**Background**

A supplier of attachments sells to builders and dealers of compact excavators, who deliver the machines ready for work. It needs a hydraulic two-shell sorting and demolition grab, with powered rotation, for excavators of 4 to 6 t. The grab picks rubble, timber and scrap out of mixed heaps, pulls light structures down and loads the pieces. It must go onto a customer's machine without changes to coupler or hydraulics.

**Goals**

- Open to 1,400 mm and shut within 2 s.
- Close with 23 kN at the blade edges as they meet.
- Lift 1,500 kg, and keep hold of it if a hose fails.
- Clear a strip at least 500 mm wide in one bite.
- Let loose material up to 40 mm fall through the shells.
- Turn without end, at 80 degrees/s or more and with at least 1.2 kNm.
- Give way when a held beam snags, instead of breaking the rotation drive.
- Stand a push or pull of 30 kN from the carrier along the blades.

**Constraints**

- 150 a year.
- Mass 350 kg with rotation; height at most 1,750 mm at any jaw position.
- Coupler: hook-and-wedge type, 338 mm wide, with 65 mm round bosses 445 mm apart. With the grab upright, their line slopes down 27 degrees to the rear.
- Supply: two double-acting circuits. The jaw's gives 40 l/min at 300 bar and has port reliefs at 320 bar with make-up checks; the rotation's gives 20 l/min. The grab carries flat-face plugs to ISO 16028, size 19.
- There is no electric supply at the boom's end.
- It works outdoors in grit, mud and falling rubble. Every bearing must take grease from an ordinary gun.

---

**What the carrier's push does**

Payload looks like the main load, but it isn't. 1,500 kg is 14.7 kN, and each shell carries half of it at most 275 mm inboard of its hinge when shut, or 2 kNm. The grip gives each shell some 14 kNm. The push of 30 kN along the blades is worse, because it acts far below whatever lets the grab turn. With the edges straight below their hinges, they lie 940 mm under the bearing's balls, which makes 28.2 kNm. As the grab stands with its jaw 1,250 mm open, it is 825 mm and 24.7 kNm. That moment sizes the bearing, its screws and the floor above it.

**One cylinder, two shells**

Two cylinders, one per shell, would each need about a 65 mm bore. On one oil supply, the shell with less resistance would move first, so they would still need something to keep them in step. I take one cylinder and one timing link. The cylinder's base sits on the left hinge pin, and its rod pushes a 150 mm lever on the right shell. From the same pin a link pulls a 150 mm lever on the left shell. The jaw then has four pins in all.

The rod pushes to grip, so the full piston area works. A 90 mm bore at 300 bar gives 191 kN. With the blades meeting, the rod's line passes 137 mm from the right hinge and the edges lie 523 mm below the hinges. The link's line passes 120 mm from the right hinge and 134 mm from the left one, so the left shell's moment costs the right one 0.9 times as much: 191 x 0.137 / 1.9 / 0.523 = 26 kN at the edges. An 80 mm bore would give 21 kN, and so fail. A 100 mm bore on the same levers would take 2.04 s for the 173 mm of stroke, and so fail too. Gripping by pulling a 50 mm rod would leave 18 kN.

The rod, less the link's pull and plus the blades' reaction, spreads the hinges with about 120 kN when shut and 142 kN wide open. Two tie bars of 10 x 36 mm close to the levers could take even that alone at 197 MPa; the 8 mm frame sides help. The barrel's 7.5 mm wall sees 196 MPa at the bore. A spear on the piston enters a bore in the base cap and cushions the end of opening.

A counterbalance valve set to 350 bar is screwed straight into the base cap. No hose lies between it and the gripping oil, so a burst hose should leave the grip locked.

The shells are 6 mm skins between 10 mm ribs, with 15 mm blades 600 mm wide, all in 450 HB wear steel because they scrape. Eight slots in each skin, 50 mm wide, let the fines out. An 80 x 12 mm cross tube passes through both ribs and carries the 20 mm levers, which are S355. The levers run on under the skin in tapered feet, so that their welds end softly where the skin bends.

**Turning without end**

A king-post with two bearings 150 mm apart would load each with 188 kN and fill the axis that the hoses need. A four-point ball slewing ring is 55 mm high and leaves a 176 mm bore. I specify it for 28 kNm. Sixteen M12 screws on a 200 mm circle hold its inner race: 4 x 28.2 / (16 x 0.2) = 35 kN on the worst one, against about 54 kN of preload at 130 Nm.

A 400 cm³ orbital motor alone gives about 540 Nm at 100 bar, which is too little. With 22 teeth driving the ring's 68, it gives 1,385 Nm at 90 bar and 92 degrees/s at 20 l/min. If it stood on the axis between frame and head, its 342 mm would take the height to about 1.9 m. So it stands inside the head, beside the axis. Two relief cartridges across its lines open at 100 bar and let a snagged grab yield. There is no brake; trapped oil holds the grab.

The jaw's oil passes through a two-way rotary union on the axis. A tongue on the frame turns its spindle, so the two hoses below turn with the frame and never twist. Each makes one bend to the valve, near the cylinder's pivot, where movement is least. A steel pipe leads the opening oil on to the rod end.

**A head between coupler and ring**

The coupler fixes the cheeks' hooks and seats, 340 mm apart with 1 mm of play on each side. The cheeks are 60 mm S355, flame-cut, with the seats milled. Between them hangs a box of thin plate that holds motor and union. Its 12 mm base can't carry the ring's moment alone, so two 8 mm webs stand on it, 260 mm apart. Each gets 28.2 / 0.26 = 108 kN, or 54 kN at each end. The front one is 130 mm deep there, which gives 52 MPa of mean shear. The rear one sweeps up in two ears that are welded straight to the cheeks. A 12 mm ring doubles the base under the screws.

**Making and assembling it**

At 150 a year, patterns and dies for the structure don't pay. It is laser-cut plate, turned bosses and welding. What must be true is finished after welding: the hinge seats are honed in line, and the ring's seat and the head's base are faced. One set-up cuts the base's recess and the motor's pilot bore, which fixes the gears' centre distance. Pins are 42CrMo4, induction hardened, ground and chromed, in hardened steel bushes.

Long levers, rod eye and link are joined first by the upper pin, and that group slides into the frame. The left shell follows, then the valve. The slewing ring goes on the frame and the head on the ring, screwed down from inside. Union, motor, valve block and cover come last. For service, four bolts free the cover over motor and union. Ten nipples grease the pins and the ring.

**How it measures up**

- Opening: 1,400 mm as drawn, with the piston against the base cap, but with nothing to spare: each millimetre of excess rod length costs about 10 mm. The rod must be drawn 1 to 2 mm shorter, for which the gland leaves room. Shutting: met, 1.7 s.
- Closing force: 26 kN before friction, so 23 kN is to be tested. Wide open it falls to about 19 kN.
- Payload: met, 2 kNm on each shut shell against the grip's 14 kNm. Hose failure: the valve's place is meant to cover it; to be tested.
- Strip: met, 600 mm. Fines: met, 50 mm slots.
- Rotation: met by calculation, 1,385 Nm and 92 degrees/s, if its circuit gives 90 bar; the brief names no pressure, so I have to ask the buyer. Yielding at 100 bar: to be tested.
- Push of 30 kN: missed by a hair with the edges straight below their hinges, 28.2 kNm on a 28 kNm ring; 24.7 kNm as the grab stands. The ring must be rated for 28.2 kNm with its maker's safety factor on top; that has to be worked out, and it adds mass. In S355 the frame's end webs would, by my estimate, yield slightly at their inner tips, so they are cut from S690QL, which yields only at 690 MPa. The welds and the S355 plate beside those tips still have to be worked out.
- Mass: missed. The parts add up to about 400 kg, of which the two cheeks are some 63 kg. They are the first place to save. At least 50 kg must go, more than they can spare, so frame and head have to be worked out anew in thinner, stronger steel, at a higher price. Whether that saves enough and still holds the ring stiffly must be calculated.
- Height: met, 1,560 mm at most.
- Coupler: drawn to the given sizes; the wedge faces are to be checked on a coupler before the first cheek is cut.
- Supply and plugs: met, two circuits on four ISO 16028 plugs of size 19. No electrics: met. Greasing: met for the pins and the slewing ring; motor and union run in oil.
- Grit, mud and rubble: not shown. Main hinges and ring are sealed, but the link's and cylinder's eyes need seals too, and the gear guard is open below and needs a floor. Wear needs a field test.

Some weak spots stay open. If only the left shell is blocked, the link pulls with up to 218 kN and the short levers come close to yield; they need stronger steel, as there is no room for thicker plate. A full grip on one blade corner may yield the cross tube locally at the rib, where it needs a thicker wall or a collar. The short levers' eyes hang about 100 mm below the belly plate and will meet the load, so they need a guard. Without a brake, motor leakage lets the grab creep under a steady side load; whether that calls for a brake is for the buyer to say. And if the jaw is worked with its opening line unplugged, the rod side can reach 300 x 6,362 / 4,398 = 434 bar, above the hoses' 330. Both plugs must be home first. As one is easily forgotten, the grip line needs a shut-off valve that the opening line's pressure closes well below 330 bar, against oil going in but not against oil coming out. It has to be tested, also for staying open in a normal grip.

The model that follows has neither this valve nor the stronger ring yet, nor a lighter frame and head. I hold back its release for these weak spots, the rod's length, the missing seals and guard floor, the end webs' welds and neighbouring plate, the ring and the shut-off valve, and for the mass unless the buyer accepts more.

design.py (build123d, millimetres) builds the pieces and their assembly, and ends with product, the parts list, where each made piece names the folder of its shop programs. Its other words: bodies: what moves as one, the first standing still; joins: how the copies of a body hold; joints: a tree, each at 0 in the pose drawn; stops: copies that meet at the end of a range; loops: pins that close a linkage; couples: gears, screws, belts and cables; cables: drawn only; order: each copy with the way it comes from, and how far; show: about six seconds of the product at work; stands: false if it is held, hung or bolted down; mounted: what a wall, door or bench holds; part_of: the larger machine; digs: goes into the ground; carries: the load of its use; yearly: how many are made in a year; spec: the ratings, loads, sizes and flows of such a product; drives: what moves each axis; tools: tool points with their payload. Part 1 of 3:

FILE: design.py
"""Rotating sorting and demolition grab for 4 to 6 t excavators: a slewing ring with its motor, one cylinder, one timing link, four pins."""

from math import acos, asin, atan2, cos, degrees, dist, hypot, pi, radians, sin, tan

from build123d import *


def polar(r, angle, at=(0, 0)):
    return at[0] + r * cos(radians(angle)), at[1] + r * sin(radians(angle))


def heading(a, b):
    return degrees(atan2(b[1] - a[1], b[0] - a[0]))


OPENING, GRIP_NEWTONS, PAYLOAD_KG, MASS_KG = 1400, 23000, 1500, 280
ROTATOR_KG = 70
PRESSURE_BAR, FLOW_LITRES = 300, 40
SLEW_BAR, SLEW_RELIEF_BAR, SLEW_LITRES, MOTOR_CC = 90, 100, 20, 400
MOTOR_EFFICIENCY, MOTOR_FILLING, MESH_EFFICIENCY = 0.85, 0.95, 0.92
MOTOR_KG, MOTOR_SHAFT_KG = 23, 2  # the whole motor, and its shaft alone
CROWD_NEWTONS = 30000  # the carrier's push or pull along the blades

# Main hinges
HINGE_X, HINGE_Z = 275, 475
LEAD_IN = 1
WELD_GAP = 0.15  # where a plate slips over a tube or boss; tight ones are dressed with the grinder

# Shell, measured from its hinge with x outward
TUBE_AT, TUBE_D, TUBE_WALL, TUBE_PROUD = (124, 41), 80, 12, 6
SKIN_T, SKIN_SLOPE, SKIN_FLAT, SKIN_R, SKIN_TURN = 6, 17, 63, 189, 70.5
SKIN_WIDTH, SKIN_LAP = 564, 55
SLOT_W, SLOT_PITCH, SLOT_COUNT = 50, 125, 4
UPPER_SLOT = (38, 60)  # degrees into the roll, at the centres of its ends
LOWER_SLOT = (115, 180)  # past the roll, at the centres of its ends
RIB_T, RIB_PROUD, RIB_HEAD_R = 10, 4, 52
RIB_THROAT, RIB_HEEL, RIB_TOE = (24, -255, -228), (318, -375, 25), 22
BLADE_WIDTH, BLADE_H, BLADE_T, BLADE_LAND, BLADE_BEVEL = 600, 135, 15, 5, 28

SKIN_START = polar(TUBE_D / 2, 90 - SKIN_SLOPE, TUBE_AT)
ROLL_AT = polar(SKIN_R, -90 - SKIN_SLOPE, polar(SKIN_FLAT, -SKIN_SLOPE, SKIN_START))
BLADE_WAY = -SKIN_SLOPE - SKIN_TURN
ROLL_END = polar(SKIN_R + SKIN_T, BLADE_WAY + 90, ROLL_AT)
TO_EDGE = (HINGE_Z + ROLL_END[1]) / -sin(radians(BLADE_WAY))
EDGE = polar(TO_EDGE, BLADE_WAY, ROLL_END)
SKIN_TAIL = TO_EDGE - BLADE_H + SKIN_LAP
TUBE_L = SKIN_WIDTH + 2 * (RIB_T + TUBE_PROUD)

# Lugs and levers
LUG_T, LUG_R, SADDLE_R, FINGER, FINGER_TIP = 20, 45, 60, 48, 4
LUG_HOLLOW = (24, 112, -58)
SUPPORT_T, SUPPORT_Y, LEVER_Y = 15, 179, 52
STRAP_R, STRAP_END, STRAP_TIP_R = 52, 20, 53  # the lugs go round the tube; a support ends there, clear of the skin's underside
FOOT_HEEL, FOOT_TURN, FOOT_TIP = 14, 23, 3  # a lever stands on the skin: before the roll, degrees into it, height of the toe
FOOT_R, FOOT_SWEEP, FOOT_BLEND = 100, 50, 30  # the foot's hollow edge, which tapers it to a soft toe
LEVER_ARM, LONG_ANGLE, SHORT_ANGLE = 150, 145, -80
LEVER_EYE_R, LONG_NIPPLE = 50, 125  # the nipple lies beside the loaded crown of the eye
LOWER_BOSS_D, LOWER_BOSS_L, LOWER_NIPPLE = 70, 2 * LEVER_Y + LUG_T, 60  # joins the short levers; its nipple lies sheltered between them
FIXTURE_HOLE, LONG_FIXTURE, SHORT_FIXTURE = 6.6, [(-60, 45), (55, 20)], [(45, -70), (55, 20)]  # hold the levers for boring
UPPER_AT, LOWER_AT = polar(LEVER_ARM, LONG_ANGLE), polar(LEVER_ARM, SHORT_ANGLE)

# Pins and bushes
MAIN_D, UPPER_D, LOWER_D, PIN_PLAY, BUSH_WALL = 45, 50, 40, 0.3, 5
BUSH_PRESS, HALF_BUSH, FRAME_BUSH, LONG_BUSH = 0.07, 35, 70, 95  # in H7 seats; press and chrome leave 0.2 of the pins' play
PIN_SEAL_W, PIN_SEAL_LIP = 4, 1
SHIM_T, LINK_SHIM_T = 3, 1.5  # the fitter picks them thicker or thinner, to centre shells and link with 1 mm of end play
SHIM_SIZES = {"Shim": (MAIN_D, 80, SHIM_T), "Upper shim": (UPPER_D, 80, LINK_SHIM_T), "Lower shim": (LOWER_D, 70, LINK_SHIM_T)}
PIN_HEAD_D, PIN_HEAD_T, SPIGOT_D, TAB_W, TAB_R = 70, 12, 32, 24, 56
SPIGOT_BEVEL, PIN_CASE = 4, 5
PIN_THREAD, PIN_PITCH, PIN_TAIL, PIN_SHORT = 30, 2, 44, 1
SPLIT_HOLE, SPLIT_AT = 6.3, 30
DISC_D, DISC_T, NUT_AF, NUT_H = 63, 3.5, 46, 33
KEEPER_AT, KEEPER, KEEPER_GAP = 38, (28, 44, 8), 0.5
CLAMP_BORE, CLAMP_T, CLAMP_D, CLAMP_SEAT, CLAMP_SLIT, CLAMP_SCREW_X, CLAMP_COLLAR = 40, 20, 76, 14, 1, 28, 6
NIPPLE_D, NIPPLE_PITCH, NIPPLE_DRILL, NIPPLE_DEPTH = 9.728, 0.907, 8.8, 7  # G1/8

# Frame
FRAME_TOP, FRAME_BOTTOM, FRAME_Y, FRAME_T = 757, 378, 159, 8
FRAME_TOP_X, FRAME_FOOT_X, BELLY_FLAT, BELLY_ANGLE = 210, 266, 180, 14
BELLY_T, BELLY_R, BELLY_WIDTH = 5, 20, 336
BELLY_NOTCH_X, BELLY_NOTCH_W, BELLY_NOTCH_R = -95, 270, 25  # room for the lower pin
TOP_PLATE, TOP_T, TOP_BULGE_R = (434, 344), 15, 194
HOSE_WAY = 310
BOSS_D, BOSS_L, BOSS_Y, BOSS_NIPPLE = 80, 80, 128, 60
LONG_BOSS_L = 104  # bears the pin of the cylinder's base right beside the levers
LONG_BOSS_Y = BOSS_Y + (BOSS_L - LONG_BOSS_L) / 2
BOSS_EAR_R, EAR_BLEND = 52, 70  # side plates and tie bars wrap the bosses
TIE_BAR_Y, TIE_BAR_T, TIE_BAR_W = 99, 10, 36  # take the cylinder's spreading force close to the levers
# End webs stand between bosses and top plate against the carrier's push; their waist lets the upper pin pass
WEB_T, WEB_TOP_X, WEB_TOP_W, WEB_WAIST, WEB_WAIST_AT = 12, 185, 100, 35, (115, 185)

WEB_ANGLE = heading((HINGE_X, HINGE_Z), (WEB_TOP_X, FRAME_TOP - TOP_T))
WEB_END = dist((HINGE_X, HINGE_Z), (WEB_TOP_X, FRAME_TOP - TOP_T)) + WEB_T / 2 / tan(radians(WEB_ANGLE))
WEB_FOOT_W = FRAME_Y - FRAME_T - TIE_BAR_Y - TIE_BAR_T / 2

# Timing link
LINK_T, LINK_Y, LINK_W, LINK_UPPER_R, LINK_LOWER_R = 20, 74, 40, 43, 38
TIE_D, TIE_WALL, TIE_VENT, TIE_AT, TIE_L = 30, 4, 4, 84, 2 * LINK_Y - LINK_T

# Cylinder, measured along its axis from the base eye
BORE, ROD_D, STROKE = 90, 50, 176
BARREL_D, MOUTH_D, MOUTH_L = 105, 115, 88
SEAT_D, SEAT_CONE = 95, 7  # the rod port and the gland lie in this wider part, so that the piston's seal passes no edge
EYE_W, BASE_EYE_D, ROD_EYE_D, EYE_FLAT = 80, 80, 90, 37
BASE_NIPPLE, ROD_NIPPLE = 115, 100
ROD_LAND, ROD_BEVEL = 20, 13  # the groove of the weld to the rod eye
CAP_NECK_D, CAP_NECK, CAP_SPIGOT, CAP_PLAY, FLOOR, BARREL_BEVEL = 76, 12, 4, 0.05, 84, 6
CUSHION_D, CUSHION_L, SPEAR_PLAY, SPEAR_L, SPEAR_TAPER = 40, 27, 0.12, 20, 4
PISTON_L, PISTON_PLAY, PISTON_THREAD, PISTON_SEAT_D, PISTON_SEAT = 40, 0.6, 30, 32, 15
PISTON_GUIDE, PISTON_SEAL = (4, 15, 85), (26, 6.3, 74.5)  # ISO 10766 and ISO 7425-1 grooves: start, width, root diameter
ROD_ORING, SEAL_SQUEEZE, GUIDE_PLAY = (5, 4, 27.2), 0.9, 0.3  # the piston's guide ring has room to grow in hot oil
GLAND_RING, ROD_RING = (89, 3.5), (27, 3)  # O-rings: bore, cord
GLAND_NOSE_D, GLAND_NOSE, GLAND_LAND, GLAND_THREAD, GLAND_SCREWED, GLAND_FLANGE = 80, 14, 19, 100, 24, 9
GLAND_PLAY, GLAND_BORE, FINE_PITCH, RELIEF = 0.08, 50.6, 2, 4
GLAND_GUIDE, GLAND_SEAL, GLAND_ORING = (5, 15, 55), (36, 8, 60), (19, 6.2, 89.4)  # seal ISO 5597
GLAND_WIPER, WIPER_MOUTH, WIPER_H = (59, 5, 58), 55.5, 8  # ISO 6195-A
SPANNER_D, SPANNER_DEPTH, PISTON_SPANNER_R, GLAND_SPANNER_R = 8, 7, 29, 42
PORT_THREAD, PORT_PITCH, PORT_DEPTH, PORT_STUD, OIL_D = 18, 1.5, 14.5, 12, 10  # ISO 9974 M18 x 1.5
PLUG_THREAD = 14  # ISO 9974 M14 x 1.5
PORT_SPOT, PLUG_SPOT, SPOT_DEPTH = 28, 25, 1  # the faces that the studs seal on
TAP_ROOM = 2.5
PORT_HOLE = PORT_DEPTH + TAP_ROOM
BASE_PORT_AT, BASE_PORT_R = 64, 50
ROD_BLOCK, ROD_BLOCK_END, PIPE_R = (45, 32, 93), 17, 77  # length, width, top above the axis; from its oil way to its end; height of its pipe
VALVE, VALVE_BACK, VALVE_NECK, VALVE_HOSE_H = (60, 70, 50), 20, 14, 51  # load-holding valve: body, behind its banjo bolt; its body and its hose ports above its seat

GLAND_AT = FLOOR + PISTON_L + STROKE
GLAND_IN = GLAND_NOSE + GLAND_LAND + GLAND_SCREWED
BARREL_AT = FLOOR - CAP_SPIGOT
BARREL_L = GLAND_AT + GLAND_IN - BARREL_AT
ROD_PORT_AT = GLAND_AT + GLAND_NOSE / 2 + 1
SEAT_AT = GLAND_AT + 1 - BARREL_AT
PISTON_LOCK = PISTON_GUIDE[0] + PISTON_GUIDE[1] / 2
GLAND_LOCK = 10

PIN_A, PIN_B = (HINGE_X, HINGE_Z), (-HINGE_X, HINGE_Z)
PIN_C = polar(LEVER_ARM, LONG_ANGLE, PIN_A)
PIN_D = polar(LEVER_ARM, 180 - SHORT_ANGLE, PIN_B)
LINK_L, LINK_ANGLE, RAM_ANGLE = dist(PIN_C, PIN_D), heading(PIN_D, PIN_C), heading(PIN_B, PIN_C)


def swing(edge_x):
    """Degrees by which a shell closes to bring its edge to edge_x."""
    return heading((0, 0), EDGE) + 90 - degrees(asin((edge_x - HINGE_X) / hypot(*EDGE)))


def ram_length(angle):
    return dist(PIN_B, polar(LEVER_ARM, LONG_ANGLE - angle, PIN_A))


SWING_OPEN, SWING_SHUT = swing(OPENING / 2), swing(0.3)
RAM_IN, RAM_OUT = ram_length(SWING_OPEN) - ram_length(0), ram_length(SWING_SHUT) - ram_length(0)
PISTON_AT = FLOOR - RAM_IN
ROD_L = ram_length(SWING_OPEN) - EYE_FLAT - FLOOR

COUPLER_W, COUPLER_PITCH, COUPLER_BOSS, COUPLER_SLOPE, COUPLER_PLAY = 338, 445, 65, -27, 1

# Head, measured from the underside of its base plate
HEAD_Z, HEAD_X, HEAD_REAR = 850, 200, 180
BASE_T, BASE_BULGE_R, SIDE_T = 12, 192, 5
FLOOR_WEB_Y, FLOOR_WEB_T, FLOOR_WEB_H, FLOOR_WEB_FLAT, FLOOR_WEB_END = 130, 8, 150, 120, 130  # two webs carry the slewing ring's moment out to sides and cheeks
REAR_WEB_H, REAR_WEB_FLAT, REAR_WEB_R = 130, 236, 70  # the rear one sweeps up at its ends
WEB_EAR_FOOT, WEB_EAR_TOP, WEB_EAR_TOE = 136, 195, 6  # its ears reach over the sides to the cheeks
FLOOR_RING_D, FLOOR_RING_W, FLOOR_RING_BORE, FLOOR_RING_T = 300, 276, 172, 12  # doubles the base under the inner ring's screws, from web to web
WELL_DRAIN_W, WELL_DRAIN_ARC = 24, 120  # two curved slots drain the well inside the floor ring
DRAIN, DRAIN_R = [(80, -320), (183, -320), (183, -146), (152, -146), (104, -262)], 10  # lets dirt out of the head, clear of the gear guard
BASE_FIXTURE = [(x, y) for x in (-175, 175) for y in (-110, 110)]  # hold the base while its seats are milled
SIDE_SLOT_AT, SIDE_SLOT = (18, 118), (165, 90)
SIDE_LAP, SIDE_HEEL, STEP_R = 10, (65, 20), 40  # below the cover, the cheeks have a rebate on which the sides lap
CHEEK_T, CHEEK_EDGE, CHEEK_HOLE_AT, CHEEK_HOLE, CHEEK_FOOT = 60, 2, (-36, 384), 62, 30
POCKET_W, POCKET_FLOOR, LEG_POCKET_FLOOR = 38, 15, 10  # three pockets lighten each cheek from inside
LEG_POCKET, LOBE_POCKET, HORN_POCKET = ((168, 158), 90, 52), ((28, 324), -27, 38), ((204, 266), 27, 50)  # middle, angle, length between centres
HOOK_AT, SEAT_R, HOOK_R, HOOK_H = (-277, 499), (COUPLER_BOSS + COUPLER_PLAY) / 2, 86, 501
CHEEK_FIXTURE = [(-330, 425), (200, 302)]  # hold the cheek while it is milled
WALL_Y, WALL_T, WALL_LEAN, WALL_H, WALL_SHOULDER, WALL_NOTCH, WALL_HIP = -333, 8, 4, 424, 374, 48, 222
WINDOW = [(105, 52), (158, 106), (178, 114), (178, 308), (150, 316), (122, 370)]
HANDLE_D, HANDLE_R, HANDLE_OUT, HANDLE_SPAN, HANDLE_AT, HANDLE_ANGLE = 28, 35, 68, 144, (205, 209), 52
COVER_H, COVER_T, COVER_R, COVER_KNEE, COVER_ANGLE, COVER_TAIL, COVER_GAP = 405, 2, 3, -200, 27, 385, 2
BAR_W, BAR_T, FRONT_BAR_Y, REAR_BAR_AT, COVER_SCREW_X, COVER_HOLE = 20, 12, -345, 365, 55, 13.5
PLATE_AT, PLATE, PLATE_T, RIVET_D, RIVET_EDGE = (-200, 256), (130, 120), 1, 4, 9
WASHERS = {10: (10.7, 16.6, 2.5), 12: (13, 19.5, 2.5)}  # wedge-locking pairs: bore, outside, height
HOSE_D, HOSE_END, PIPE_D, PIPE_END = 17, 70, 12, 34

# Rotator: the geared outer ring stands on the frame, the inner ring hangs under the head, and a guard runs round gear and pinion
GUARD_D, GUARD_NOSE_R, GUARD_T, GUARD_H = 372, 95, 3, 70
RING_SEAT_D, RING_SEAT_H, RING_NIPPLE, RING_NIPPLE_H = 338, 40, 180, 11
CAP_D, CAP_H = 20, 36  # the red cap on the ring's grease nipple
RING_SEAT_BORE, RING_SEAT_FOOT, RING_SEAT_FLANGE, RING_SEAT_RIM = 270, 308, 20, 3
MODULE, RING_TEETH, PINION_TEETH, PRESSURE_ANGLE, BACKLASH = 5, 68, 22, 20, 0.25  # each wheel's teeth are thinned by the backlash
RING_D, RING_BORE, RING_H, RING_STEP, RING_FACE = 326, 176, 45, 10, 36
BALL_CIRCLE, BALL_D, BALL_COUNT, RACE_GAP, RACE_PLAY = 244, 20, 32, 2, 0.1
OUTER_BOLTS, INNER_BOLTS, RING_HOLE, RING_COUNTERBORE = (146, 12), (100, 16), 13.5, (20, 13)  # M12: radius and count
SEAT_FIXTURE, SEAT_SINK = [polar(OUTER_BOLTS[0], angle) for angle in (60, 120, 240, 300)], (14, 6)  # sunk screws hold the ring seat while it is faced
GREASE_WAY_R, GREASE_WAY_D = 158, 4
PILOT_PLAY, RING_PLAY, BASE_RECESS = 0.1, 0.03, 2
PINION_FACE, PINION_HUB_D, PINION_HUB_FOOT, PINION_L, PINION_DROP = 40, 56, 80, 46, 12  # drop: from the motor's flange to the shaft's shoulder
SHAFT_D, SHAFT_PLAY, SHAFT_SHORT, SHAFT_NECK_D = 40, 0.03, 1, 50
KEY, KEY_SEAT, KEYWAY_TO = (40, 12, 8), 5, 23.3  # DIN 6885 for a 40 mm shaft
END_WASHER_D, END_WASHER_T = 60, 6
INNER_THREAD, MOTOR_THREAD, SHAFT_THREAD = 29, 19, 28  # depths of the threads in inner ring, port face and shaft

# Orbital motor, measured up from its flange
MOTOR_W, MOTOR_CORNER, MOTOR_TOP, MOTOR_PAD, MOTOR_PORT_FACE = 116, 30, 335, (92, 165), 100
MOTOR_PILOT, MOTOR_PILOT_L, MOTOR_BOLT_R, MOTOR_FLANGE = 125, 8, 80, (143, 14)  # ISO 3019-2 125 B4
MOTOR_NECK_D, MOTOR_NECK, MOTOR_JOINTS, MOTOR_BOLTS = 76, 80, (255, 315), (40, 6)  # joints: of housing, gear set and end cover
FACE_RING, FACE_RING_SEAT = (16, 2.5), (21, 1.9)  # O-rings in the port face

# Cross-line relief block on the motor's port face
BLOCK_H, BLOCK = 180, (140, 175, 85)
BLOCK_SCREWS = [(x, y) for x in (-36, 36) for y in (-70, 70)]  # M10
BLOCK_SCREW_SEAT = 62
BLOCK_PORT, COUPLING_SPOT = (20, 36), 46
GALLERY_Z, RISER_D = 40, 12.5
CAVITY_D, CAVITY_L, CAVITY_THREAD, CAVITY_SCREWED, CAVITY_SPOT = 25, 65, 28, 19, 50  # size 6 relief cartridge, M28 x 1.5

# Rotary union, measured up from the head's floor; its couplings face the slots in the sides
UNION_D, UNION_H, UNION_BELL, UNION_WINDOW = 92, 135, (76, 59), (56, 12, 52)
UNION_PILOT, UNION_PILOT_L, UNION_BOLT_R, UNION_EAR = 84, 4, 64, (28, 10)
UNION_PORT_R, UNION_LEVELS, UNION_GROOVE = 48, (82, 112), (12, 58)
SPINDLE_D, SPINDLE_PLAY, SPINDLE_WAY_R, SPINDLE_CAP = 50, 0.04, 15, (64, 6)
SPINDLE_FOOT_D, SPINDLE_FOOT, SPINDLE_PORT_R, SPINDLE_SLOT = 72, 34, 19, (8.6, 12)
DRIVER_T, DRIVER_W, DRIVER_END_PLAY = 8, 50, 2  # the tongue that turns the spindle with the frame

CHEEK_IN = COUPLER_W / 2 + COUPLER_PLAY
CHEEK_X, CHEEK_OUT = CHEEK_IN + CHEEK_T / 2, CHEEK_IN + CHEEK_T
REAR_SEAT_AT = polar(COUPLER_PITCH, COUPLER_SLOPE, HOOK_AT)
WALL_TOP_BACK = polar(WALL_SHOULDER, 90 + WALL_LEAN, (WALL_Y, 0))
WALL_TOP_FRONT = polar(WALL_T, 180 + WALL_LEAN, WALL_TOP_BACK)
HOOK_BACK = polar(HOOK_R - WALL_T, WALL_LEAN, polar(HOOK_H, 90 + WALL_LEAN, (WALL_Y, 0)))  # the hook runs on from the front wall without a step
COVER_FRONT = WALL_Y - (COVER_H - COVER_T) * tan(radians(WALL_LEAN)) + COVER_GAP
RIVETS = [(x * (PLATE[0] / 2 - RIVET_EDGE), y * (PLATE[1] / 2 - RIVET_EDGE)) for x in (-1, 1) for y in (-1, 1)]
SLEW_RATIO, MOTOR_Y = RING_TEETH / PINION_TEETH, -MODULE * (RING_TEETH + PINION_TEETH) / 2
RING_Z, FLOOR_Z = FRAME_TOP + RING_SEAT_H, HEAD_Z + BASE_T
RING_TOP, INNER_D = HEAD_Z + BASE_RECESS - RING_Z, BALL_CIRCLE - 2 * RACE_GAP
BALL_Z = (RING_STEP + RING_H) / 2
MOTOR_SCREWS = [polar(MOTOR_BOLT_R, 45 + 90 * k) for k in range(4)]
UNION_SCREWS = [(0, side * UNION_BOLT_R) for side in (-1, 1)]

# Hook-and-wedge cheek: arch, leg, wedge face, horn, rear seat, lobe, saddle and hook
ARCH = [(*WALL_TOP_BACK, 0), (-245, 252, -120), (0, 204, -60), (79, 90, -60), (140, CHEEK_FOOT, 0)]
REAR_SEAT, HOOK = [(*REAR_SEAT_AT, -SEAT_R)], [(-245, 502, -60), (*HOOK_AT, -SEAT_R)]
CHEEK = [
    (*WALL_TOP_FRONT, 0), *ARCH, (190, CHEEK_FOOT, 0), (228, 205, -28), (250, 272, 27), (222, 306, 12), (186, 308, 10),
    *REAR_SEAT, (-40, 338, 114), (-185, 503, -80), *HOOK, (-212, 530, 8), (*HOOK_BACK, HOOK_R),
]
SIDE = [
    (WALL_Y - BASE_T * tan(radians(WALL_LEAN)), BASE_T, 0), (HEAD_REAR, BASE_T, 0), (HEAD_REAR - SIDE_HEEL[1], *SIDE_HEEL),
    *[(y, z, SIDE_LAP - r) for y, z, r in ARCH[2:0:-1]], (*polar(SIDE_LAP, 90 + WALL_LEAN, WALL_TOP_BACK), 0),
]
# The rebate's step runs level to the cover's knee, then down with the cover
REBATE_T, STEP = HEAD_X - CHEEK_IN, [(WALL_Y - CHEEK_T, COVER_H), (COVER_KNEE, COVER_H), polar(COUPLER_PITCH + CHEEK_T, -COVER_ANGLE, (COVER_KNEE, COVER_H))]
# Each pocket with the depths of its mouth and its floor under the cheek's inner face
POCKETS = [(*LEG_POCKET, REBATE_T, CHEEK_T - LEG_POCKET_FLOOR), *[(*pocket, 0, CHEEK_T - POCKET_FLOOR) for pocket in (LOBE_POCKET, HORN_POCKET)]]

ON_FLOOR, HANGING = (Align.CENTER, Align.CENTER, Align.MIN), (Align.CENTER, Align.CENTER, Align.MAX)


def belt(rollers):
    """A face whose edge runs anticlockwise round rollers (x, y, r): r > 0 bulges, r < 0 is hollow, 0 is a corner."""
    spans = []
    for a, b in zip(rollers, rollers[1:] + rollers[:1]):
        way = heading(a, b) - degrees(asin((b[2] - a[2]) / dist(a[:2], b[:2])))
        spans.append((polar(a[2], way - 90, a), polar(b[2], way - 90, b), way))
    with BuildSketch() as face:
        with BuildLine():
            for (start, end, way), (onward, _, _), (_, _, r) in zip(spans, spans[1:] + spans[:1], rollers[1:] + rollers[:1]):
                Line(start, end)
                if r:
                    TangentArc(end, onward, tangent=polar(1, way))
        make_face()
    return face.sketch


def half_section(points):
    """The section of a turned piece from (diameter, z) points, to be revolved about Z."""
    with BuildSketch(Plane.XZ) as face:
        with BuildLine():
            Polyline([(d / 2, z) for d, z in points], close=True)
        make_face()
    return face.sketch


def groove(size, face_d, at=0):
    """Section points of a groove (start, width, root diameter) in a face, in rising z."""
    start, width, root = size
    return [(face_d, at + start), (root, at + start), (root, at + start + width), (face_d, at + start + width)]


def eye_bore(d, length):
    """The section of a bore with a lead-in at each end."""
    z = length / 2
    return half_section([(0, -z), (d + 2 * LEAD_IN, -z), (d, LEAD_IN - z), (d, z - LEAD_IN), (d + 2 * LEAD_IN, z), (0, z)])


def radial(at, r, angle, z=0):
    """A plane on the rim of an eye, facing outward."""
    return Plane((*polar(r, angle, at), z), x_dir=(0, 0, 1), z_dir=(*polar(1, angle), 0))


def nipple_hole(at, r, angle):
    """The G1/8 hole of a grease nipple, from the rim of an eye through to its bore."""
    with BuildPart() as hole:
        with Locations(radial(at, r, angle)):
            Cylinder(NIPPLE_D / 2, 2 * NIPPLE_DEPTH + 2)
            Cylinder(NIPPLE_DRILL / 2, 2 * r - 20)
    return hole.part


# Shells

def rolled_slot():
    """A slot that is cut flat and rolled with the skin, so that its ends fan out from the roll's axis."""
    half = radians(UPPER_SLOT[1] - UPPER_SLOT[0]) / 2
    end = [polar(SLOT_W / 2, angle) for angle in range(-90, 91, 15)]
    with BuildPart() as slot:
        for reach in (SKIN_R - 25, SKIN_R + 10):
            with BuildSketch(Plane.YZ.offset(reach)):
                with BuildLine():
                    points = [(reach * tan(half + u / (SKIN_R + SKIN_T / 2)), v) for u, v in end]
                    ends = [Spline([(side * u, side * v) for u, v in points]) for side in (1, -1)]
                    Line(ends[0] @ 1, ends[1] @ 0)
                    Line(ends[1] @ 1, ends[0] @ 0)
                make_face()
        loft(ruled=True)
    return slot.part


def make_skin():
    way, outer = 90 - SKIN_SLOPE, SKIN_R + SKIN_T
    with BuildPart() as skin:
        with BuildSketch():
            with BuildLine():
                for r in (SKIN_R, outer):
                    roll = CenterArc(ROLL_AT, r, way, -SKIN_TURN)
                    PolarLine(roll @ 0, SKIN_FLAT, way + 90)
                    PolarLine(roll @ 1, SKIN_TAIL, BLADE_WAY)
                PolarLine(SKIN_START, SKIN_T, way)
                PolarLine(polar(SKIN_TAIL, BLADE_WAY, ROLL_END), SKIN_T, BLADE_WAY - 90)
            make_face()
        extrude(amount=SKIN_WIDTH / 2, both=True)
        with Locations([Pos(*ROLL_AT, z) * Rot(0, 0, way - sum(UPPER_SLOT) / 2) for z in slot_places()]):
            add(rolled_slot(), mode=Mode.SUBTRACT)
        with BuildSketch(Plane((*ROLL_END, 0), x_dir=(*polar(1, BLADE_WAY), 0), z_dir=(*polar(1, BLADE_WAY + 90), 0))):
            with Locations([(sum(LOWER_SLOT) / 2, z) for z in slot_places()]):
                SlotCenterToCenter(LOWER_SLOT[1] - LOWER_SLOT[0], SLOT_W)
        extrude(amount=-SKIN_T, mode=Mode.SUBTRACT)
    return skin.part


def slot_places():
    return [(k - (SLOT_COUNT - 1) / 2) * SLOT_PITCH for k in range(SLOT_COUNT)]


def make_rib():
    step = polar(-BLADE_H, BLADE_WAY, EDGE)
    toe = polar(-RIB_TOE, BLADE_WAY, EDGE)
    rim = belt([
        (*TUBE_AT, RIB_HEAD_R), RIB_THROAT, RIB_HEEL, (*polar(5, BLADE_WAY - 90, toe), 0), (*toe, 0), (*step, 0),
        (*polar(RIB_PROUD, BLADE_WAY + 90, step), 0), (*ROLL_AT, SKIN_R + SKIN_T + RIB_PROUD),
    ])
    with BuildPart() as rib:
        extrude(rim, RIB_T / 2, both=True)
        with Locations(TUBE_AT):
            Hole(TUBE_D / 2 + WELD_GAP)
    return rib.part


def make_blade():
    """x runs up from the edge, z outward from the inner face."""
    with BuildPart() as blade:
        with BuildSketch(Plane.XZ):
            bevel = (BLADE_T - BLADE_LAND) / tan(radians(BLADE_BEVEL))
            Polygon((0, 0), (BLADE_H, 0), (BLADE_H, BLADE_T), (bevel, BLADE_T), (0, BLADE_LAND), align=None)
        extrude(amount=BLADE_WIDTH / 2, both=True)
    return blade.part


def tube(d, wall, length):
    with BuildPart() as piece:
        with BuildSketch():
            Circle(d / 2)
            Circle(d / 2 - wall, mode=Mode.SUBTRACT)
        extrude(amount=length / 2, both=True)
    return piece.part


def make_cross_tube():
    """It passes through both ribs and is welded to each from both sides."""
    return tube(TUBE_D, TUBE_WALL, TUBE_L)


def lug_outline(rollers, end):
    """A lug that rings the cross tube, with a finger on the skin; rollers run from its back round to its belly, and end holds its corners under the skin."""
    up, along = 90 - SKIN_SLOPE, -SKIN_SLOPE
    root = polar(-WELD_GAP, along, polar(SKIN_T + WELD_GAP, up, SKIN_START))
    tip = polar(FINGER, along, root)
    with BuildSketch() as face:
        add(belt([(*tip, 0), (*polar(FINGER_TIP, up, tip), 0), (*TUBE_AT, SADDLE_R), *rollers, (*TUBE_AT, STRAP_R), *[(*corner, 0) for corner in end],
                  (*polar(TUBE_D / 2, along + STRAP_END, TUBE_AT), 0), (*polar(-WELD_GAP, along, TUBE_AT), 0), (*root, 0)]))
        with Locations(TUBE_AT):
            Circle(TUBE_D / 2 + WELD_GAP, mode=Mode.SUBTRACT)
    return face.sketch


def lever_outline(rollers):
    """A lug with a foot that runs on under the skin's roll and tapers to a soft toe."""
    up = 90 - SKIN_SLOPE
    heel = [polar(run, -SKIN_SLOPE, polar(-WELD_GAP, up, SKIN_START)) for run in (SKIN_FLAT, SKIN_FLAT - FOOT_HEEL)]
    with BuildSketch() as face:
        add(lug_outline(rollers, heel))
        with BuildLine():
            sole = CenterArc(ROLL_AT, SKIN_R - WELD_GAP, up, -FOOT_TURN)
            toe = PolarLine(sole @ 1, -FOOT_TIP, up - FOOT_TURN)
            instep = JernArc(toe @ 1, polar(1, up - FOOT_TURN + 90), FOOT_R, FOOT_SWEEP)
            Line(instep @ 1, sole @ 0)
        make_face()
        fillet(face.vertices().sort_by_distance(instep @ 1)[0], FOOT_BLEND)
    return face.sketch


def make_support():
    with BuildPart() as lug:
        extrude(lug_outline([LUG_HOLLOW, (0, 0, LUG_R)], [polar(STRAP_TIP_R, STRAP_END - SKIN_SLOPE, TUBE_AT)]), SUPPORT_T / 2, both=True)
        revolve(eye_bore(MAIN_D, SUPPORT_T), Axis.Z, mode=Mode.SUBTRACT)
    return lug.part


def lever(rollers, fixture):
    with BuildPart() as plate:
        extrude(lever_outline(rollers), LUG_T / 2, both=True)
        revolve(eye_bore(MAIN_D, LUG_T), Axis.Z, mode=Mode.SUBTRACT)
        with Locations(fixture):
            Hole(FIXTURE_HOLE / 2)
    return plate.part


def make_long_lever():
    with BuildPart() as arm:
        add(lever([(25, 272, -180), (*UPPER_AT, LEVER_EYE_R), (0, 0, LUG_R)], LONG_FIXTURE))
        revolve(Pos(*UPPER_AT) * eye_bore(UPPER_D + 2 * BUSH_WALL, LUG_T), Axis((*UPPER_AT, 0), (0, 0, 1)), mode=Mode.SUBTRACT)
        add(nipple_hole(UPPER_AT, LEVER_EYE_R, LONG_NIPPLE), mode=Mode.SUBTRACT)
    return arm.part


def make_short_lever():
    # The waist under the hinge clears the base cap when the jaw is shut
    with BuildPart() as arm:
        add(lever([LUG_HOLLOW, (0, 0, LUG_R), (-30, -78, -35), (*LOWER_AT, LEVER_EYE_R), (215, -120, -110)], SHORT_FIXTURE))
        with Locations(LOWER_AT):
            Hole(LOWER_BOSS_D / 2 + WELD_GAP)
    return arm.part


def make_keeper():
    """A U that straddles the tab of a pin's head; its origin is the pin's axis."""
    with BuildPart() as keeper:
        with BuildSketch():
            with Locations((KEEPER_AT + KEEPER[0] / 2, 0)):
                RectangleRounded(*KEEPER[:2], 3)
            RectangleRounded(2 * (TAB_R + KEEPER_GAP), TAB_W + 2 * KEEPER_GAP, 2, mode=Mode.SUBTRACT)
        extrude(amount=KEEPER[2])
    return keeper.part


# Frame

def make_frame_side():
    top, rise = FRAME_TOP - TOP_T, (FRAME_FOOT_X - BELLY_FLAT) * tan(radians(BELLY_ANGLE))
    half = [(BELLY_FLAT, FRAME_BOTTOM), (FRAME_FOOT_X, FRAME_BOTTOM + rise), (FRAME_FOOT_X, HINGE_Z), (FRAME_TOP_X, top)]
    with BuildPart() as side:
        with BuildSketch() as face:
            Polygon(*[(x, z - HINGE_Z) for x, z in half + [(-x, z) for x, z in reversed(half)]], align=None)
            fillet(face.vertices().group_by(Axis.Y)[0], BELLY_R)
            with GridLocations(2 * HINGE_X, 0, 2, 1):
                Circle(BOSS_EAR_R)
            fillet([v for v in face.vertices() if 0.1 < v.Y < 2 * BOSS_EAR_R], EAR_BLEND)
            with GridLocations(2 * HINGE_X, 0, 2, 1):
                Circle(BOSS_D / 2 + WELD_GAP, mode=Mode.SUBTRACT)
        extrude(amount=FRAME_T / 2, both=True)
    return side.part


def make_tie_bar():
    with BuildPart() as bar:
        with BuildSketch() as face:
            Rectangle(2 * HINGE_X, TIE_BAR_W)
            with GridLocations(2 * HINGE_X, 0, 2, 1):
                Circle(BOSS_EAR_R)
            fillet([v for v in face.vertices() if abs(abs(v.Y) - TIE_BAR_W / 2) < 0.01], 50)
            with GridLocations(2 * HINGE_X, 0, 2, 1):
                Circle(BOSS_D / 2 + WELD_GAP, mode=Mode.SUBTRACT)
        extrude(amount=TIE_BAR_T / 2, both=True)
    return bar.part


BELLY_LEG = (FRAME_FOOT_X - BELLY_FLAT) / cos(radians(BELLY_ANGLE))


def make_belly_plate():
    toe = polar(BELLY_LEG, BELLY_ANGLE, (BELLY_FLAT, 0))
    with BuildPart() as belly:
        with BuildSketch(Plane.XZ):
            with BuildLine():
                FilletPolyline((-toe[0], toe[1]), (-BELLY_FLAT, 0), (BELLY_FLAT, 0), toe, radius=BELLY_R)
                offset(amount=BELLY_T, side=Side.RIGHT)
            make_face()
        extrude(amount=BELLY_WIDTH / 2, both=True)
        with BuildSketch():
            with Locations((-HINGE_X, 0)):
                RectangleRounded(2 * (HINGE_X + BELLY_NOTCH_X), BELLY_NOTCH_W, BELLY_NOTCH_R)
        extrude(amount=50, both=True, mode=Mode.SUBTRACT)
    return belly.part


def make_end_web():
    """x runs up from the hinge's axis, y inward from the frame side."""
    low, high = WEB_WAIST_AT
    with BuildPart() as web:
        with BuildSketch() as face:
            Polygon((BOSS_D / 2, 0), (WEB_END, 0), (WEB_END, WEB_TOP_W), (WEB_END - WEB_T, WEB_TOP_W), (high, WEB_WAIST), (low, WEB_WAIST),
                    (BOSS_EAR_R + 5, WEB_FOOT_W), (BOSS_D / 2, WEB_FOOT_W), align=None)
            fillet([v for v in face.vertices() if abs(v.Y - WEB_WAIST) < 0.01], 60)
        extrude(amount=WEB_T / 2, both=True)
    return web.part


def make_top_plate():
    with BuildPart() as plate:
        with BuildSketch():
            RectangleRounded(*TOP_PLATE, 8)
            Circle(TOP_BULGE_R)
            Circle(HOSE_WAY / 2, mode=Mode.SUBTRACT)
        extrude(amount=TOP_T)
    return plate.part


def eye(d, pin, length, nipple, flat=None):
    """A bushed eye with its grease hole; flat: how far from the axis its weld seat lies, toward +x."""
    with BuildPart() as ring:
        Cylinder(d / 2, length)
        chamfer(ring.edges().filter_by(GeomType.CIRCLE), LEAD_IN)
        revolve(eye_bore(pin + 2 * BUSH_WALL, length), Axis.Z, mode=Mode.SUBTRACT)
        add(nipple_hole((0, 0), d / 2, nipple), mode=Mode.SUBTRACT)
        if flat:
            split(bisect_by=Plane.YZ.offset(flat), keep=Keep.BOTTOM)
    return ring.part


def make_frame_boss():
    return eye(BOSS_D, MAIN_D, BOSS_L, 0)


def make_long_boss():
    return eye(BOSS_D, MAIN_D, LONG_BOSS_L, 0)


def make_lower_boss():
    return eye(LOWER_BOSS_D, LOWER_D, LOWER_BOSS_L, 0)


# Link and pins

def make_link_bar():
    with BuildPart() as bar:
        with BuildSketch() as face:
            Rectangle(LINK_L, LINK_W, align=(Align.MIN, Align.CENTER))
            Circle(LINK_LOWER_R)
            with Locations((LINK_L, 0)):
                Circle(LINK_UPPER_R)
            fillet([v for v in face.vertices() if abs(abs(v.Y) - LINK_W / 2) < 0.01], 40)
        extrude(amount=LINK_T / 2, both=True)
        for x, d in ((0, LOWER_D), (LINK_L, UPPER_D)):
            with Locations((x, 0, LINK_T / 2)):
                CounterSinkHole(d / 2, d / 2 + LEAD_IN, counter_sink_angle=90)
    return bar.part


def make_link_tie():
    with BuildPart() as tie:
        add(tube(TIE_D, TIE_WALL, TIE_L))
        with Locations(radial((0, 0), TIE_D / 2, -90)):
            Hole(TIE_VENT / 2, 2 * TIE_WALL)
    return tie.part


MAIN_GRIP, LINK_GRIP = 2 * SUPPORT_Y + SUPPORT_T, 2 * LINK_Y + LINK_T
CLAMP_GROOVE = (LINK_GRIP + 0.3, CLAMP_T + 0.4, CLAMP_BORE)


def pin_section(d, grip, clamped=False):
    """(diameter, z) from the spigot to the tip; z = 0 is under the head."""
    shank, spigot = d - PIN_PLAY, SPIGOT_D - PIN_PLAY
    points = [(spigot - 2 * SPIGOT_BEVEL, -PIN_HEAD_T), (spigot, SPIGOT_BEVEL - PIN_HEAD_T), (spigot, 0), (shank - 1, 0), (shank, 0.5)]
    if clamped:
        end = sum(CLAMP_GROOVE[:2]) + CLAMP_COLLAR
        return points + groove(CLAMP_GROOVE, shank) + [(shank, end - 2), (shank - 4, end)]
    neck, end = grip - PIN_SHORT, grip + PIN_TAIL
    return points + [(shank, neck - 2), (shank - 2, neck), (PIN_THREAD, neck), (PIN_THREAD, end - 2), (PIN_THREAD - 4, end)]


def pin(d, grip, clamped=False):
    section = pin_section(d, grip, clamped)
    with BuildPart() as piece:
        revolve(half_section([(0, section[0][1]), *section, (0, section[-1][1])]), Axis.Z)
        if not clamped:
            with Locations(Plane.XZ.shift_origin((0, 0, grip + DISC_T + SPLIT_AT))):
                Hole(SPLIT_HOLE / 2)
    return piece.part


def make_main_pin():
    return pin(MAIN_D, MAIN_GRIP)


def make_upper_pin():
    return pin(UPPER_D, LINK_GRIP, clamped=True)


def make_lower_pin():
    return pin(LOWER_D, LINK_GRIP)


def make_pin_head():
    with BuildPart() as head:
        with BuildSketch() as face:
            Circle(PIN_HEAD_D / 2)
            Rectangle(TAB_R, TAB_W, align=(Align.MIN, Align.CENTER))
            fillet([v for v in face.vertices() if abs(v.Y) > 1], 2)
            Circle(SPIGOT_D / 2, mode=Mode.SUBTRACT)
        extrude(amount=-PIN_HEAD_T)
    return head.part


def make_clamp_half():
    """Two of these, each with one clearance hole and one M8 thread, grip the upper pin's groove; being round, they clear the frame however they are turned."""
    with BuildPart() as half:
        with BuildSketch():
            Circle(CLAMP_D / 2)
            Circle(CLAMP_BORE / 2, mode=Mode.SUBTRACT)
            split(bisect_by=Plane.XZ.offset(-CLAMP_SLIT), keep=Keep.BOTTOM)
            with Locations((CLAMP_BORE / 2 + 1, CLAMP_SEAT)):
                Rectangle(CLAMP_D, CLAMP_D, align=(Align.MIN, Align.MIN), mode=Mode.SUBTRACT)
        extrude(amount=CLAMP_T / 2, both=True)
        for x, d in ((CLAMP_SCREW_X, 9), (-CLAMP_SCREW_X, 8)):
            with Locations(Plane.XZ.shift_origin((x, 0, 0))):
                Hole(d / 2)
    return half.part


# Cylinder: z runs from the base toward the rod, x is up

def make_base_eye():
    return eye(BASE_EYE_D, MAIN_D, EYE_W, BASE_NIPPLE, EYE_FLAT)


def make_rod_eye():
    return eye(ROD_EYE_D, UPPER_D, EYE_W, ROD_NIPPLE, EYE_FLAT)


def oil_port(plane, thread, spot, way, depth, screwed=PORT_DEPTH):
    """A port whose sealing face lies in the plane: spot face, thread, and oil way to that depth."""
    with BuildPart() as port:
        with Locations(plane):
            Cylinder(spot / 2, 3 * SPOT_DEPTH, align=ON_FLOOR)
            Cylinder(thread / 2, screwed + TAP_ROOM, align=HANGING)
            Cylinder(way / 2, depth, align=HANGING)
    return port.part


CAP_L = FLOOR - EYE_FLAT
CAP_OUTSIDE = [(CAP_NECK_D - 2, 0), (CAP_NECK_D, 1), (CAP_NECK_D, CAP_NECK), (BARREL_D - 2, CAP_NECK), (BARREL_D, CAP_NECK + 1),
               (BARREL_D, CAP_L - CAP_SPIGOT), (BORE - CAP_PLAY, CAP_L - CAP_SPIGOT), (BORE - CAP_PLAY, CAP_L - 1), (BORE - CAP_PLAY - 2, CAP_L)]
CAP_PORT = radial((0, 0), BASE_PORT_R, 0, BASE_PORT_AT - EYE_FLAT)


def make_base_cap():
    cushion = [(CUSHION_D + 2, CAP_L), (CUSHION_D, CAP_L - 1), (CUSHION_D, CAP_L - CUSHION_L), (0, CAP_L - CUSHION_L)]
    with BuildPart() as cap:
        revolve(half_section([(0, 0), *CAP_OUTSIDE, *cushion]), Axis.Z)
        add(oil_port(CAP_PORT, PORT_THREAD, PORT_SPOT, OIL_D, BASE_PORT_R), mode=Mode.SUBTRACT)
    return cap.part

BARREL_OUTSIDE = [(BARREL_D - 2 * BARREL_BEVEL, 0), (BARREL_D, BARREL_BEVEL), (BARREL_D, BARREL_L - MOUTH_L), (MOUTH_D, BARREL_L - MOUTH_L + 8),
                  (MOUTH_D, BARREL_L - 1), (MOUTH_D - 2, BARREL_L)]
BARREL_THREAD = BARREL_L - GLAND_SCREWED


def make_barrel():
    # One cone leads the gland's O-ring into its seat, the next the piston's seal into the honed bore
    inside = [(GLAND_THREAD, BARREL_L), (GLAND_THREAD, BARREL_THREAD), (SEAT_D + 2.8, BARREL_THREAD), (SEAT_D, BARREL_THREAD - 4),
              (SEAT_D, SEAT_AT), (BORE, SEAT_AT - SEAT_CONE), (BORE, 0)]
    with BuildPart() as barrel:
        revolve(half_section(BARREL_OUTSIDE + inside), Axis.Z)
        with Locations(radial((0, 0), MOUTH_D / 2, 0, ROD_PORT_AT - BARREL_AT)):
            Hole(OIL_D / 2, 15)
        with Locations(radial((0, 0), MOUTH_D / 2, 0, BARREL_L - GLAND_LOCK)):
            Hole(6 / 2, 12)
    return barrel.part


PIPE_WAY, ROD_WAY_TOP = ROD_BLOCK[0] - ROD_BLOCK_END - SPOT_DEPTH, PIPE_R + OIL_D / 2 + 1
PIPE_PORT = Plane((PIPE_R, 0, -PIPE_WAY), z_dir=(0, 0, -1))


def make_rod_port_block():
    """z = 0 is its oil way into the barrel; the pipe's port faces the base."""
    length, width, top = ROD_BLOCK
    with BuildPart() as block:
        with BuildSketch(Plane.XY.offset(ROD_BLOCK_END)):
            Rectangle(top, width, align=(Align.MIN, Align.CENTER))
            Circle(MOUTH_D / 2, mode=Mode.SUBTRACT)
        extrude(amount=-length)
        with Locations(radial((0, 0), 0, 0)):
            Cylinder(OIL_D / 2, ROD_WAY_TOP, align=ON_FLOOR, mode=Mode.SUBTRACT)
        add(oil_port(PIPE_PORT, PORT_THREAD, PORT_SPOT, OIL_D, PIPE_WAY), mode=Mode.SUBTRACT)
    return block.part


PISTON_SCREWED = PISTON_L - PISTON_SEAT
SPEAR_D, ROD_SEAT_D, ROD_END = CUSHION_D - SPEAR_PLAY, PISTON_SEAT_D - 0.05, 2 - SPEAR_L
ROD_SECTION = [
    (PISTON_THREAD - 3, ROD_END), (PISTON_THREAD, ROD_END + 1.5),
    (PISTON_THREAD, PISTON_SCREWED - RELIEF), (PISTON_THREAD - 3, PISTON_SCREWED - RELIEF), (PISTON_THREAD - 3, PISTON_SCREWED + 1),
    (ROD_SEAT_D - 1, PISTON_SCREWED + 1), (ROD_SEAT_D, PISTON_SCREWED + 2), *groove(ROD_ORING, ROD_SEAT_D, PISTON_SCREWED),
    (ROD_SEAT_D, PISTON_L), (ROD_D - 2, PISTON_L), (ROD_D, PISTON_L + 3), (ROD_D, ROD_L - ROD_BEVEL), (ROD_LAND, ROD_L),
]


def make_rod():
    """z = 0 is the piston's back."""
    with BuildPart() as rod:
        revolve(half_section([(0, ROD_END), *ROD_SECTION, (0, ROD_L)]), Axis.Z)
    return rod.part


PISTON_D = BORE - PISTON_PLAY
PISTON_BACK = [(SPEAR_D - 2, -SPEAR_L), (SPEAR_D, SPEAR_TAPER - SPEAR_L), (SPEAR_D, 0), (PISTON_D - 2, 0), (PISTON_D, 1)]


def make_piston():
    """The spear on its back enters the base cap and throttles the last of the opening stroke."""
    outside = [*PISTON_BACK, *groove(PISTON_GUIDE, PISTON_D), *groove(PISTON_SEAL, PISTON_D),
               (PISTON_D, PISTON_L - 1), (PISTON_D - 2, PISTON_L)]
    inside = [(PISTON_SEAT_D + 2, PISTON_L), (PISTON_SEAT_D, PISTON_L - 2), (PISTON_SEAT_D, PISTON_SCREWED),
              (PISTON_THREAD, PISTON_SCREWED), (PISTON_THREAD, -SPEAR_L)]
    with BuildPart() as piston:
        revolve(half_section(outside + inside), Axis.Z)
        with Locations(radial((0, 0), PISTON_D / 2, 0, PISTON_LOCK)):
            Hole(8 / 2, PISTON_D / 2)
        with Locations((0, PISTON_SPANNER_R, 0), (0, -PISTON_SPANNER_R, 0)):
            Hole(SPANNER_D / 2, SPANNER_DEPTH)
    return piston.part


GLAND_D, GLAND_L, GLAND_STEP = SEAT_D - GLAND_PLAY, GLAND_IN + GLAND_FLANGE, GLAND_NOSE + GLAND_LAND
GLAND_OUTSIDE = [
    (GLAND_NOSE_D - 2, 0), (GLAND_NOSE_D, 1), (GLAND_NOSE_D, GLAND_NOSE), (GLAND_D - 2, GLAND_NOSE), (GLAND_D, GLAND_NOSE + 2),
    *groove(GLAND_ORING, GLAND_D), (GLAND_D, GLAND_STEP + RELIEF), (GLAND_THREAD - 3, GLAND_STEP + RELIEF),
    (GLAND_THREAD, GLAND_STEP + RELIEF + 1.5), (GLAND_THREAD, GLAND_IN - RELIEF), (GLAND_THREAD - 3, GLAND_IN - RELIEF),
    (GLAND_THREAD - 3, GLAND_IN), (MOUTH_D, GLAND_IN), (MOUTH_D, GLAND_L - 1), (MOUTH_D - 2, GLAND_L),
]


def make_gland():
    inside = [(GLAND_BORE + 2, 0), (GLAND_BORE, 1), *groove(GLAND_GUIDE, GLAND_BORE), *groove(GLAND_SEAL, GLAND_BORE),
              *groove(GLAND_WIPER, GLAND_BORE)[:3], (WIPER_MOUTH, sum(GLAND_WIPER[:2])), (WIPER_MOUTH, GLAND_L)]
    with BuildPart() as gland:
        revolve(half_section(GLAND_OUTSIDE + inside[::-1]), Axis.Z)
        with Locations((0, GLAND_SPANNER_R, GLAND_L), (0, -GLAND_SPANNER_R, GLAND_L)):
            Hole(SPANNER_D / 2, SPANNER_DEPTH)
    return gland.part


# Head

def rebate_outline():
    with BuildSketch() as face:
        Polygon((STEP[0][0], 0), (STEP[-1][0], 0), *reversed(STEP), align=None)
        fillet(face.vertices().sort_by_distance(STEP[1])[0], STEP_R)
    return face.sketch


def make_right_cheek():
    """z = 0 is the middle of the plate; its inner face looks toward -z."""
    with BuildPart() as cheek:
        extrude(belt(CHEEK), CHEEK_T / 2, both=True)
        with Locations(CHEEK_HOLE_AT):
            Hole(CHEEK_HOLE / 2)
        chamfer([edge for face in cheek.faces().filter_by(Plane.XY) for edge in face.edges()], CHEEK_EDGE)
        extrude(Pos(0, 0, -CHEEK_T / 2) * rebate_outline(), REBATE_T, mode=Mode.SUBTRACT)
        for middle, angle, length, mouth, floor in POCKETS:
            with BuildSketch(Plane.XY.offset(mouth - CHEEK_T / 2)), Locations(middle):
                SlotCenterToCenter(length, POCKET_W, rotation=angle)
            extrude(amount=floor - mouth, mode=Mode.SUBTRACT)
        openings = cheek.faces().filter_by(Plane.XY).sort_by(Axis.Z)[0].inner_wires()
        chamfer([edge for wire in openings if wire.edges().filter_by(GeomType.LINE) for edge in wire.edges()], CHEEK_EDGE)
        with Locations(CHEEK_FIXTURE):
            Hole(FIXTURE_HOLE / 2)
    return cheek.part


def make_left_cheek():
    return mirror(make_right_cheek(), Plane.XY)


def make_head_side(rivets=False):
    with BuildPart() as side:
        with BuildSketch():
            add(belt(SIDE))
            with Locations(SIDE_SLOT_AT):
                SlotOverall(*SIDE_SLOT, rotation=90, mode=Mode.SUBTRACT)
        extrude(amount=SIDE_T / 2, both=True)
        if rivets:
            with Locations(PLATE_AT), Locations(RIVETS):
                Hole(RIVET_D / 2 + 0.1)
    return side.part


def make_plated_side():
    return make_head_side(rivets=True)


def make_front_wall():
    """The cheeks stand on its shoulders, and its upper corners fill their rebates."""
    half = [(HEAD_X, 0), (HEAD_X, WALL_NOTCH - 8), (WALL_HIP, WALL_NOTCH + 8), (CHEEK_OUT, WALL_SHOULDER), (HEAD_X, WALL_SHOULDER),
            (HEAD_X, COVER_H), (CHEEK_IN, COVER_H), (CHEEK_IN, WALL_H)]
    with BuildPart() as wall:
        with BuildSketch() as face:
            Polygon(*half, *[(-x, y) for x, y in reversed(half)], align=None)
            fillet([v for v in face.vertices() if 0 < round(v.Y) < WALL_SHOULDER], 12)
        extrude(amount=WALL_T)
        with BuildSketch() as window:
            Polygon(*WINDOW, *[(-x, y) for x, y in reversed(WINDOW)], align=None)
            fillet(window.vertices(), 14)
        extrude(amount=WALL_T, mode=Mode.SUBTRACT)
    return wall.part


def bolt_circle(radius, count):
    return [polar(radius, (k + 0.5) * 360 / count) for k in range(count)]


def base_outline():
    with BuildSketch() as face:
        with Locations((0, (WALL_Y + HEAD_REAR) / 2)):
            Rectangle(2 * HEAD_X, HEAD_REAR - WALL_Y)
        Circle(BASE_BULGE_R)
        with BuildSketch(mode=Mode.PRIVATE) as drain:
            Polygon(*DRAIN, align=None)
            fillet(drain.vertices(), DRAIN_R)
            with BuildLine(mode=Mode.PRIVATE) as arc:
                CenterArc((0, 0), UNION_BOLT_R, -WELL_DRAIN_ARC / 2, WELL_DRAIN_ARC)
            SlotArc(arc.edge(), WELL_DRAIN_W)
            mirror(about=Plane.YZ)
        add(drain.sketch, mode=Mode.SUBTRACT)
    return face.sketch


def make_head_base():
    """The recess for the inner ring and the pilot bores of motor and union are cut in one set-up, which sets the gears' centre distance."""
    with BuildPart() as base:
        extrude(base_outline(), BASE_T)
        Cylinder((INNER_D + RING_PLAY) / 2, BASE_RECESS, align=ON_FLOOR, mode=Mode.SUBTRACT)
        Hole(UNION_PILOT / 2)
        with Locations(bolt_circle(*INNER_BOLTS)):
            Hole(RING_HOLE / 2)
        with Locations(UNION_SCREWS):
            Hole(10 / 2)
        with Locations((0, MOTOR_Y)):
            Hole(MOTOR_PILOT / 2)
            with Locations(MOTOR_SCREWS):
                Hole(12 / 2)
        with Locations(BASE_FIXTURE):
            Hole(FIXTURE_HOLE / 2)
    return base.part


def make_floor_web():
    half = [(HEAD_X - SIDE_T, 0), (HEAD_X - SIDE_T, FLOOR_WEB_END), (FLOOR_WEB_FLAT / 2, FLOOR_WEB_H)]
    with BuildPart() as web:
        with BuildSketch() as face:
            Polygon(*half, *[(-x, y) for x, y in reversed(half)], align=None)
            fillet(face.vertices().group_by(Axis.Y)[-1], FLOOR_WEB_H)
        extrude(amount=FLOOR_WEB_T / 2, both=True)
    return web.part


def make_rear_floor_web():
    """Its ears are welded straight to the cheeks, and run out in slim toes that spare the welds' ends."""
    inner = HEAD_X - SIDE_T
    half = [(inner, 0, 0), (inner, WEB_EAR_FOOT, 0), (HEAD_X, WEB_EAR_FOOT, 0), (HEAD_X, WEB_EAR_TOP, 0), (HEAD_X - WEB_EAR_TOE, WEB_EAR_TOP, 0),
            (REAR_WEB_FLAT / 2, REAR_WEB_H + REAR_WEB_R, -REAR_WEB_R)]
    with BuildPart() as web:
        extrude(belt(half + [(-x, y, r) for x, y, r in reversed(half)]), FLOOR_WEB_T / 2, both=True)
    return web.part


def make_floor_ring():
    """Welded to the base round both edges, and by its flats to the floor webs."""
    with BuildPart() as ring:
        with BuildSketch():
            Circle(FLOOR_RING_D / 2)
            Rectangle(FLOOR_RING_W, 2 * (FLOOR_WEB_Y - WELD_GAP) - FLOOR_WEB_T, mode=Mode.INTERSECT)
            Circle(FLOOR_RING_BORE / 2, mode=Mode.SUBTRACT)
        extrude(amount=FLOOR_RING_T)
        with Locations(bolt_circle(*INNER_BOLTS)):
            Hole(RING_HOLE / 2)
    return ring.part


def make_handle():
    """A loop of round bar that stands on z = 0; its ends are bevelled for the weld."""
    x = HANDLE_SPAN / 2
    with BuildPart() as handle:
        with BuildLine(Plane.XZ) as path:
            FilletPolyline((-x, 0), (-x, HANDLE_OUT), (x, HANDLE_OUT), (x, 0), radius=HANDLE_R)
        with BuildSketch(), Locations((-x, 0)):
            Circle(HANDLE_D / 2)
        sweep(path=path.wire())
        chamfer(handle.faces().filter_by(GeomType.PLANE).edges(), LEAD_IN)
    return handle.part


def make_cover():
    """x runs rearward from the knee, z = 0 is the underside of the level part."""
    with BuildPart() as cover:
        with BuildSketch(Plane.XZ):
            with BuildLine():
                FilletPolyline((COVER_FRONT - COVER_KNEE, 0), (0, 0), polar(COVER_TAIL, -COVER_ANGLE), radius=COVER_R)
                offset(amount=COVER_T, side=Side.LEFT)
            make_face()
        extrude(amount=CHEEK_IN - COVER_GAP, both=True)
        with Locations(cover_seats()), GridLocations(0, 2 * COVER_SCREW_X, 1, 2):
            Hole(COVER_HOLE / 2, 2 * COVER_T)
    return cover.part


def cover_seats():
    return [Pos(FRONT_BAR_Y - COVER_KNEE, 0), Rot(0, COVER_ANGLE, 0) * Pos(REAR_BAR_AT, 0)]


def make_cover_bar():
    with BuildPart() as bar:
        Box(BAR_W, 2 * HEAD_X, BAR_T)
        with GridLocations(0, 2 * COVER_SCREW_X, 1, 2):
            Hole(12 / 2)
    return bar.part


def block_ports():
    """The plane of each spot face, looking out of the block; z = 0 is the block's back. Each line has one of each kind, the upper line first."""
    side, bottom, front = BLOCK[0] / 2 - SPOT_DEPTH, BLOCK[1] / 2 - SPOT_DEPTH, BLOCK[2] - SPOT_DEPTH
    x, y = BLOCK_PORT
    return {
        "line": [Plane((-way * x, way * y, front)) for way in (1, -1)],
        "relief": [radial((0, way * y), side, 90 - 90 * way, GALLERY_Z) for way in (1, -1)],
        "gauge": [radial((0, way * y), side, 90 + 90 * way, GALLERY_Z) for way in (1, -1)],
        "riser": [radial((-way * x, 0), bottom, -90, GALLERY_Z) for way in (1, -1)],
    }


def make_valve_block():
    """Both lines run straight through to the motor. Each also leads to the nose of a relief valve, which spills it into the other line's riser."""
    w, h, t = BLOCK
    ports = block_ports()
    with BuildPart() as block:
        Box(w, h, t, align=ON_FLOOR)
        for name, *sizes in (
            ("line", PORT_THREAD, COUPLING_SPOT, OIL_D, t), ("gauge", PLUG_THREAD, PLUG_SPOT, RISER_D, w - CAVITY_L),
            ("riser", PLUG_THREAD, PLUG_SPOT, RISER_D, h / 2 - SPOT_DEPTH + BLOCK_PORT[1]), ("relief", CAVITY_THREAD, CAVITY_SPOT, CAVITY_D, CAVITY_L, CAVITY_SCREWED),
        ):
            for plane in ports[name]:
                add(oil_port(plane, *sizes), mode=Mode.SUBTRACT)
        with Locations([(x, y, t) for x, y in BLOCK_SCREWS]):
            CounterBoreHole(11 / 2, 18 / 2, t - BLOCK_SCREW_SEAT)
    return block.part


def make_data_plate():
    with BuildPart() as plate:
        with BuildSketch():
            RectangleRounded(*PLATE, 6)
        extrude(amount=PLATE_T)
        with Locations(RIVETS):
            Hole(RIVET_D / 2 + 0.1)
    return plate.part


# Rotator

def guard_line(inset):
    return belt([(0, 0, GUARD_D / 2 - inset), (0, MOTOR_Y, GUARD_NOSE_R - inset)])
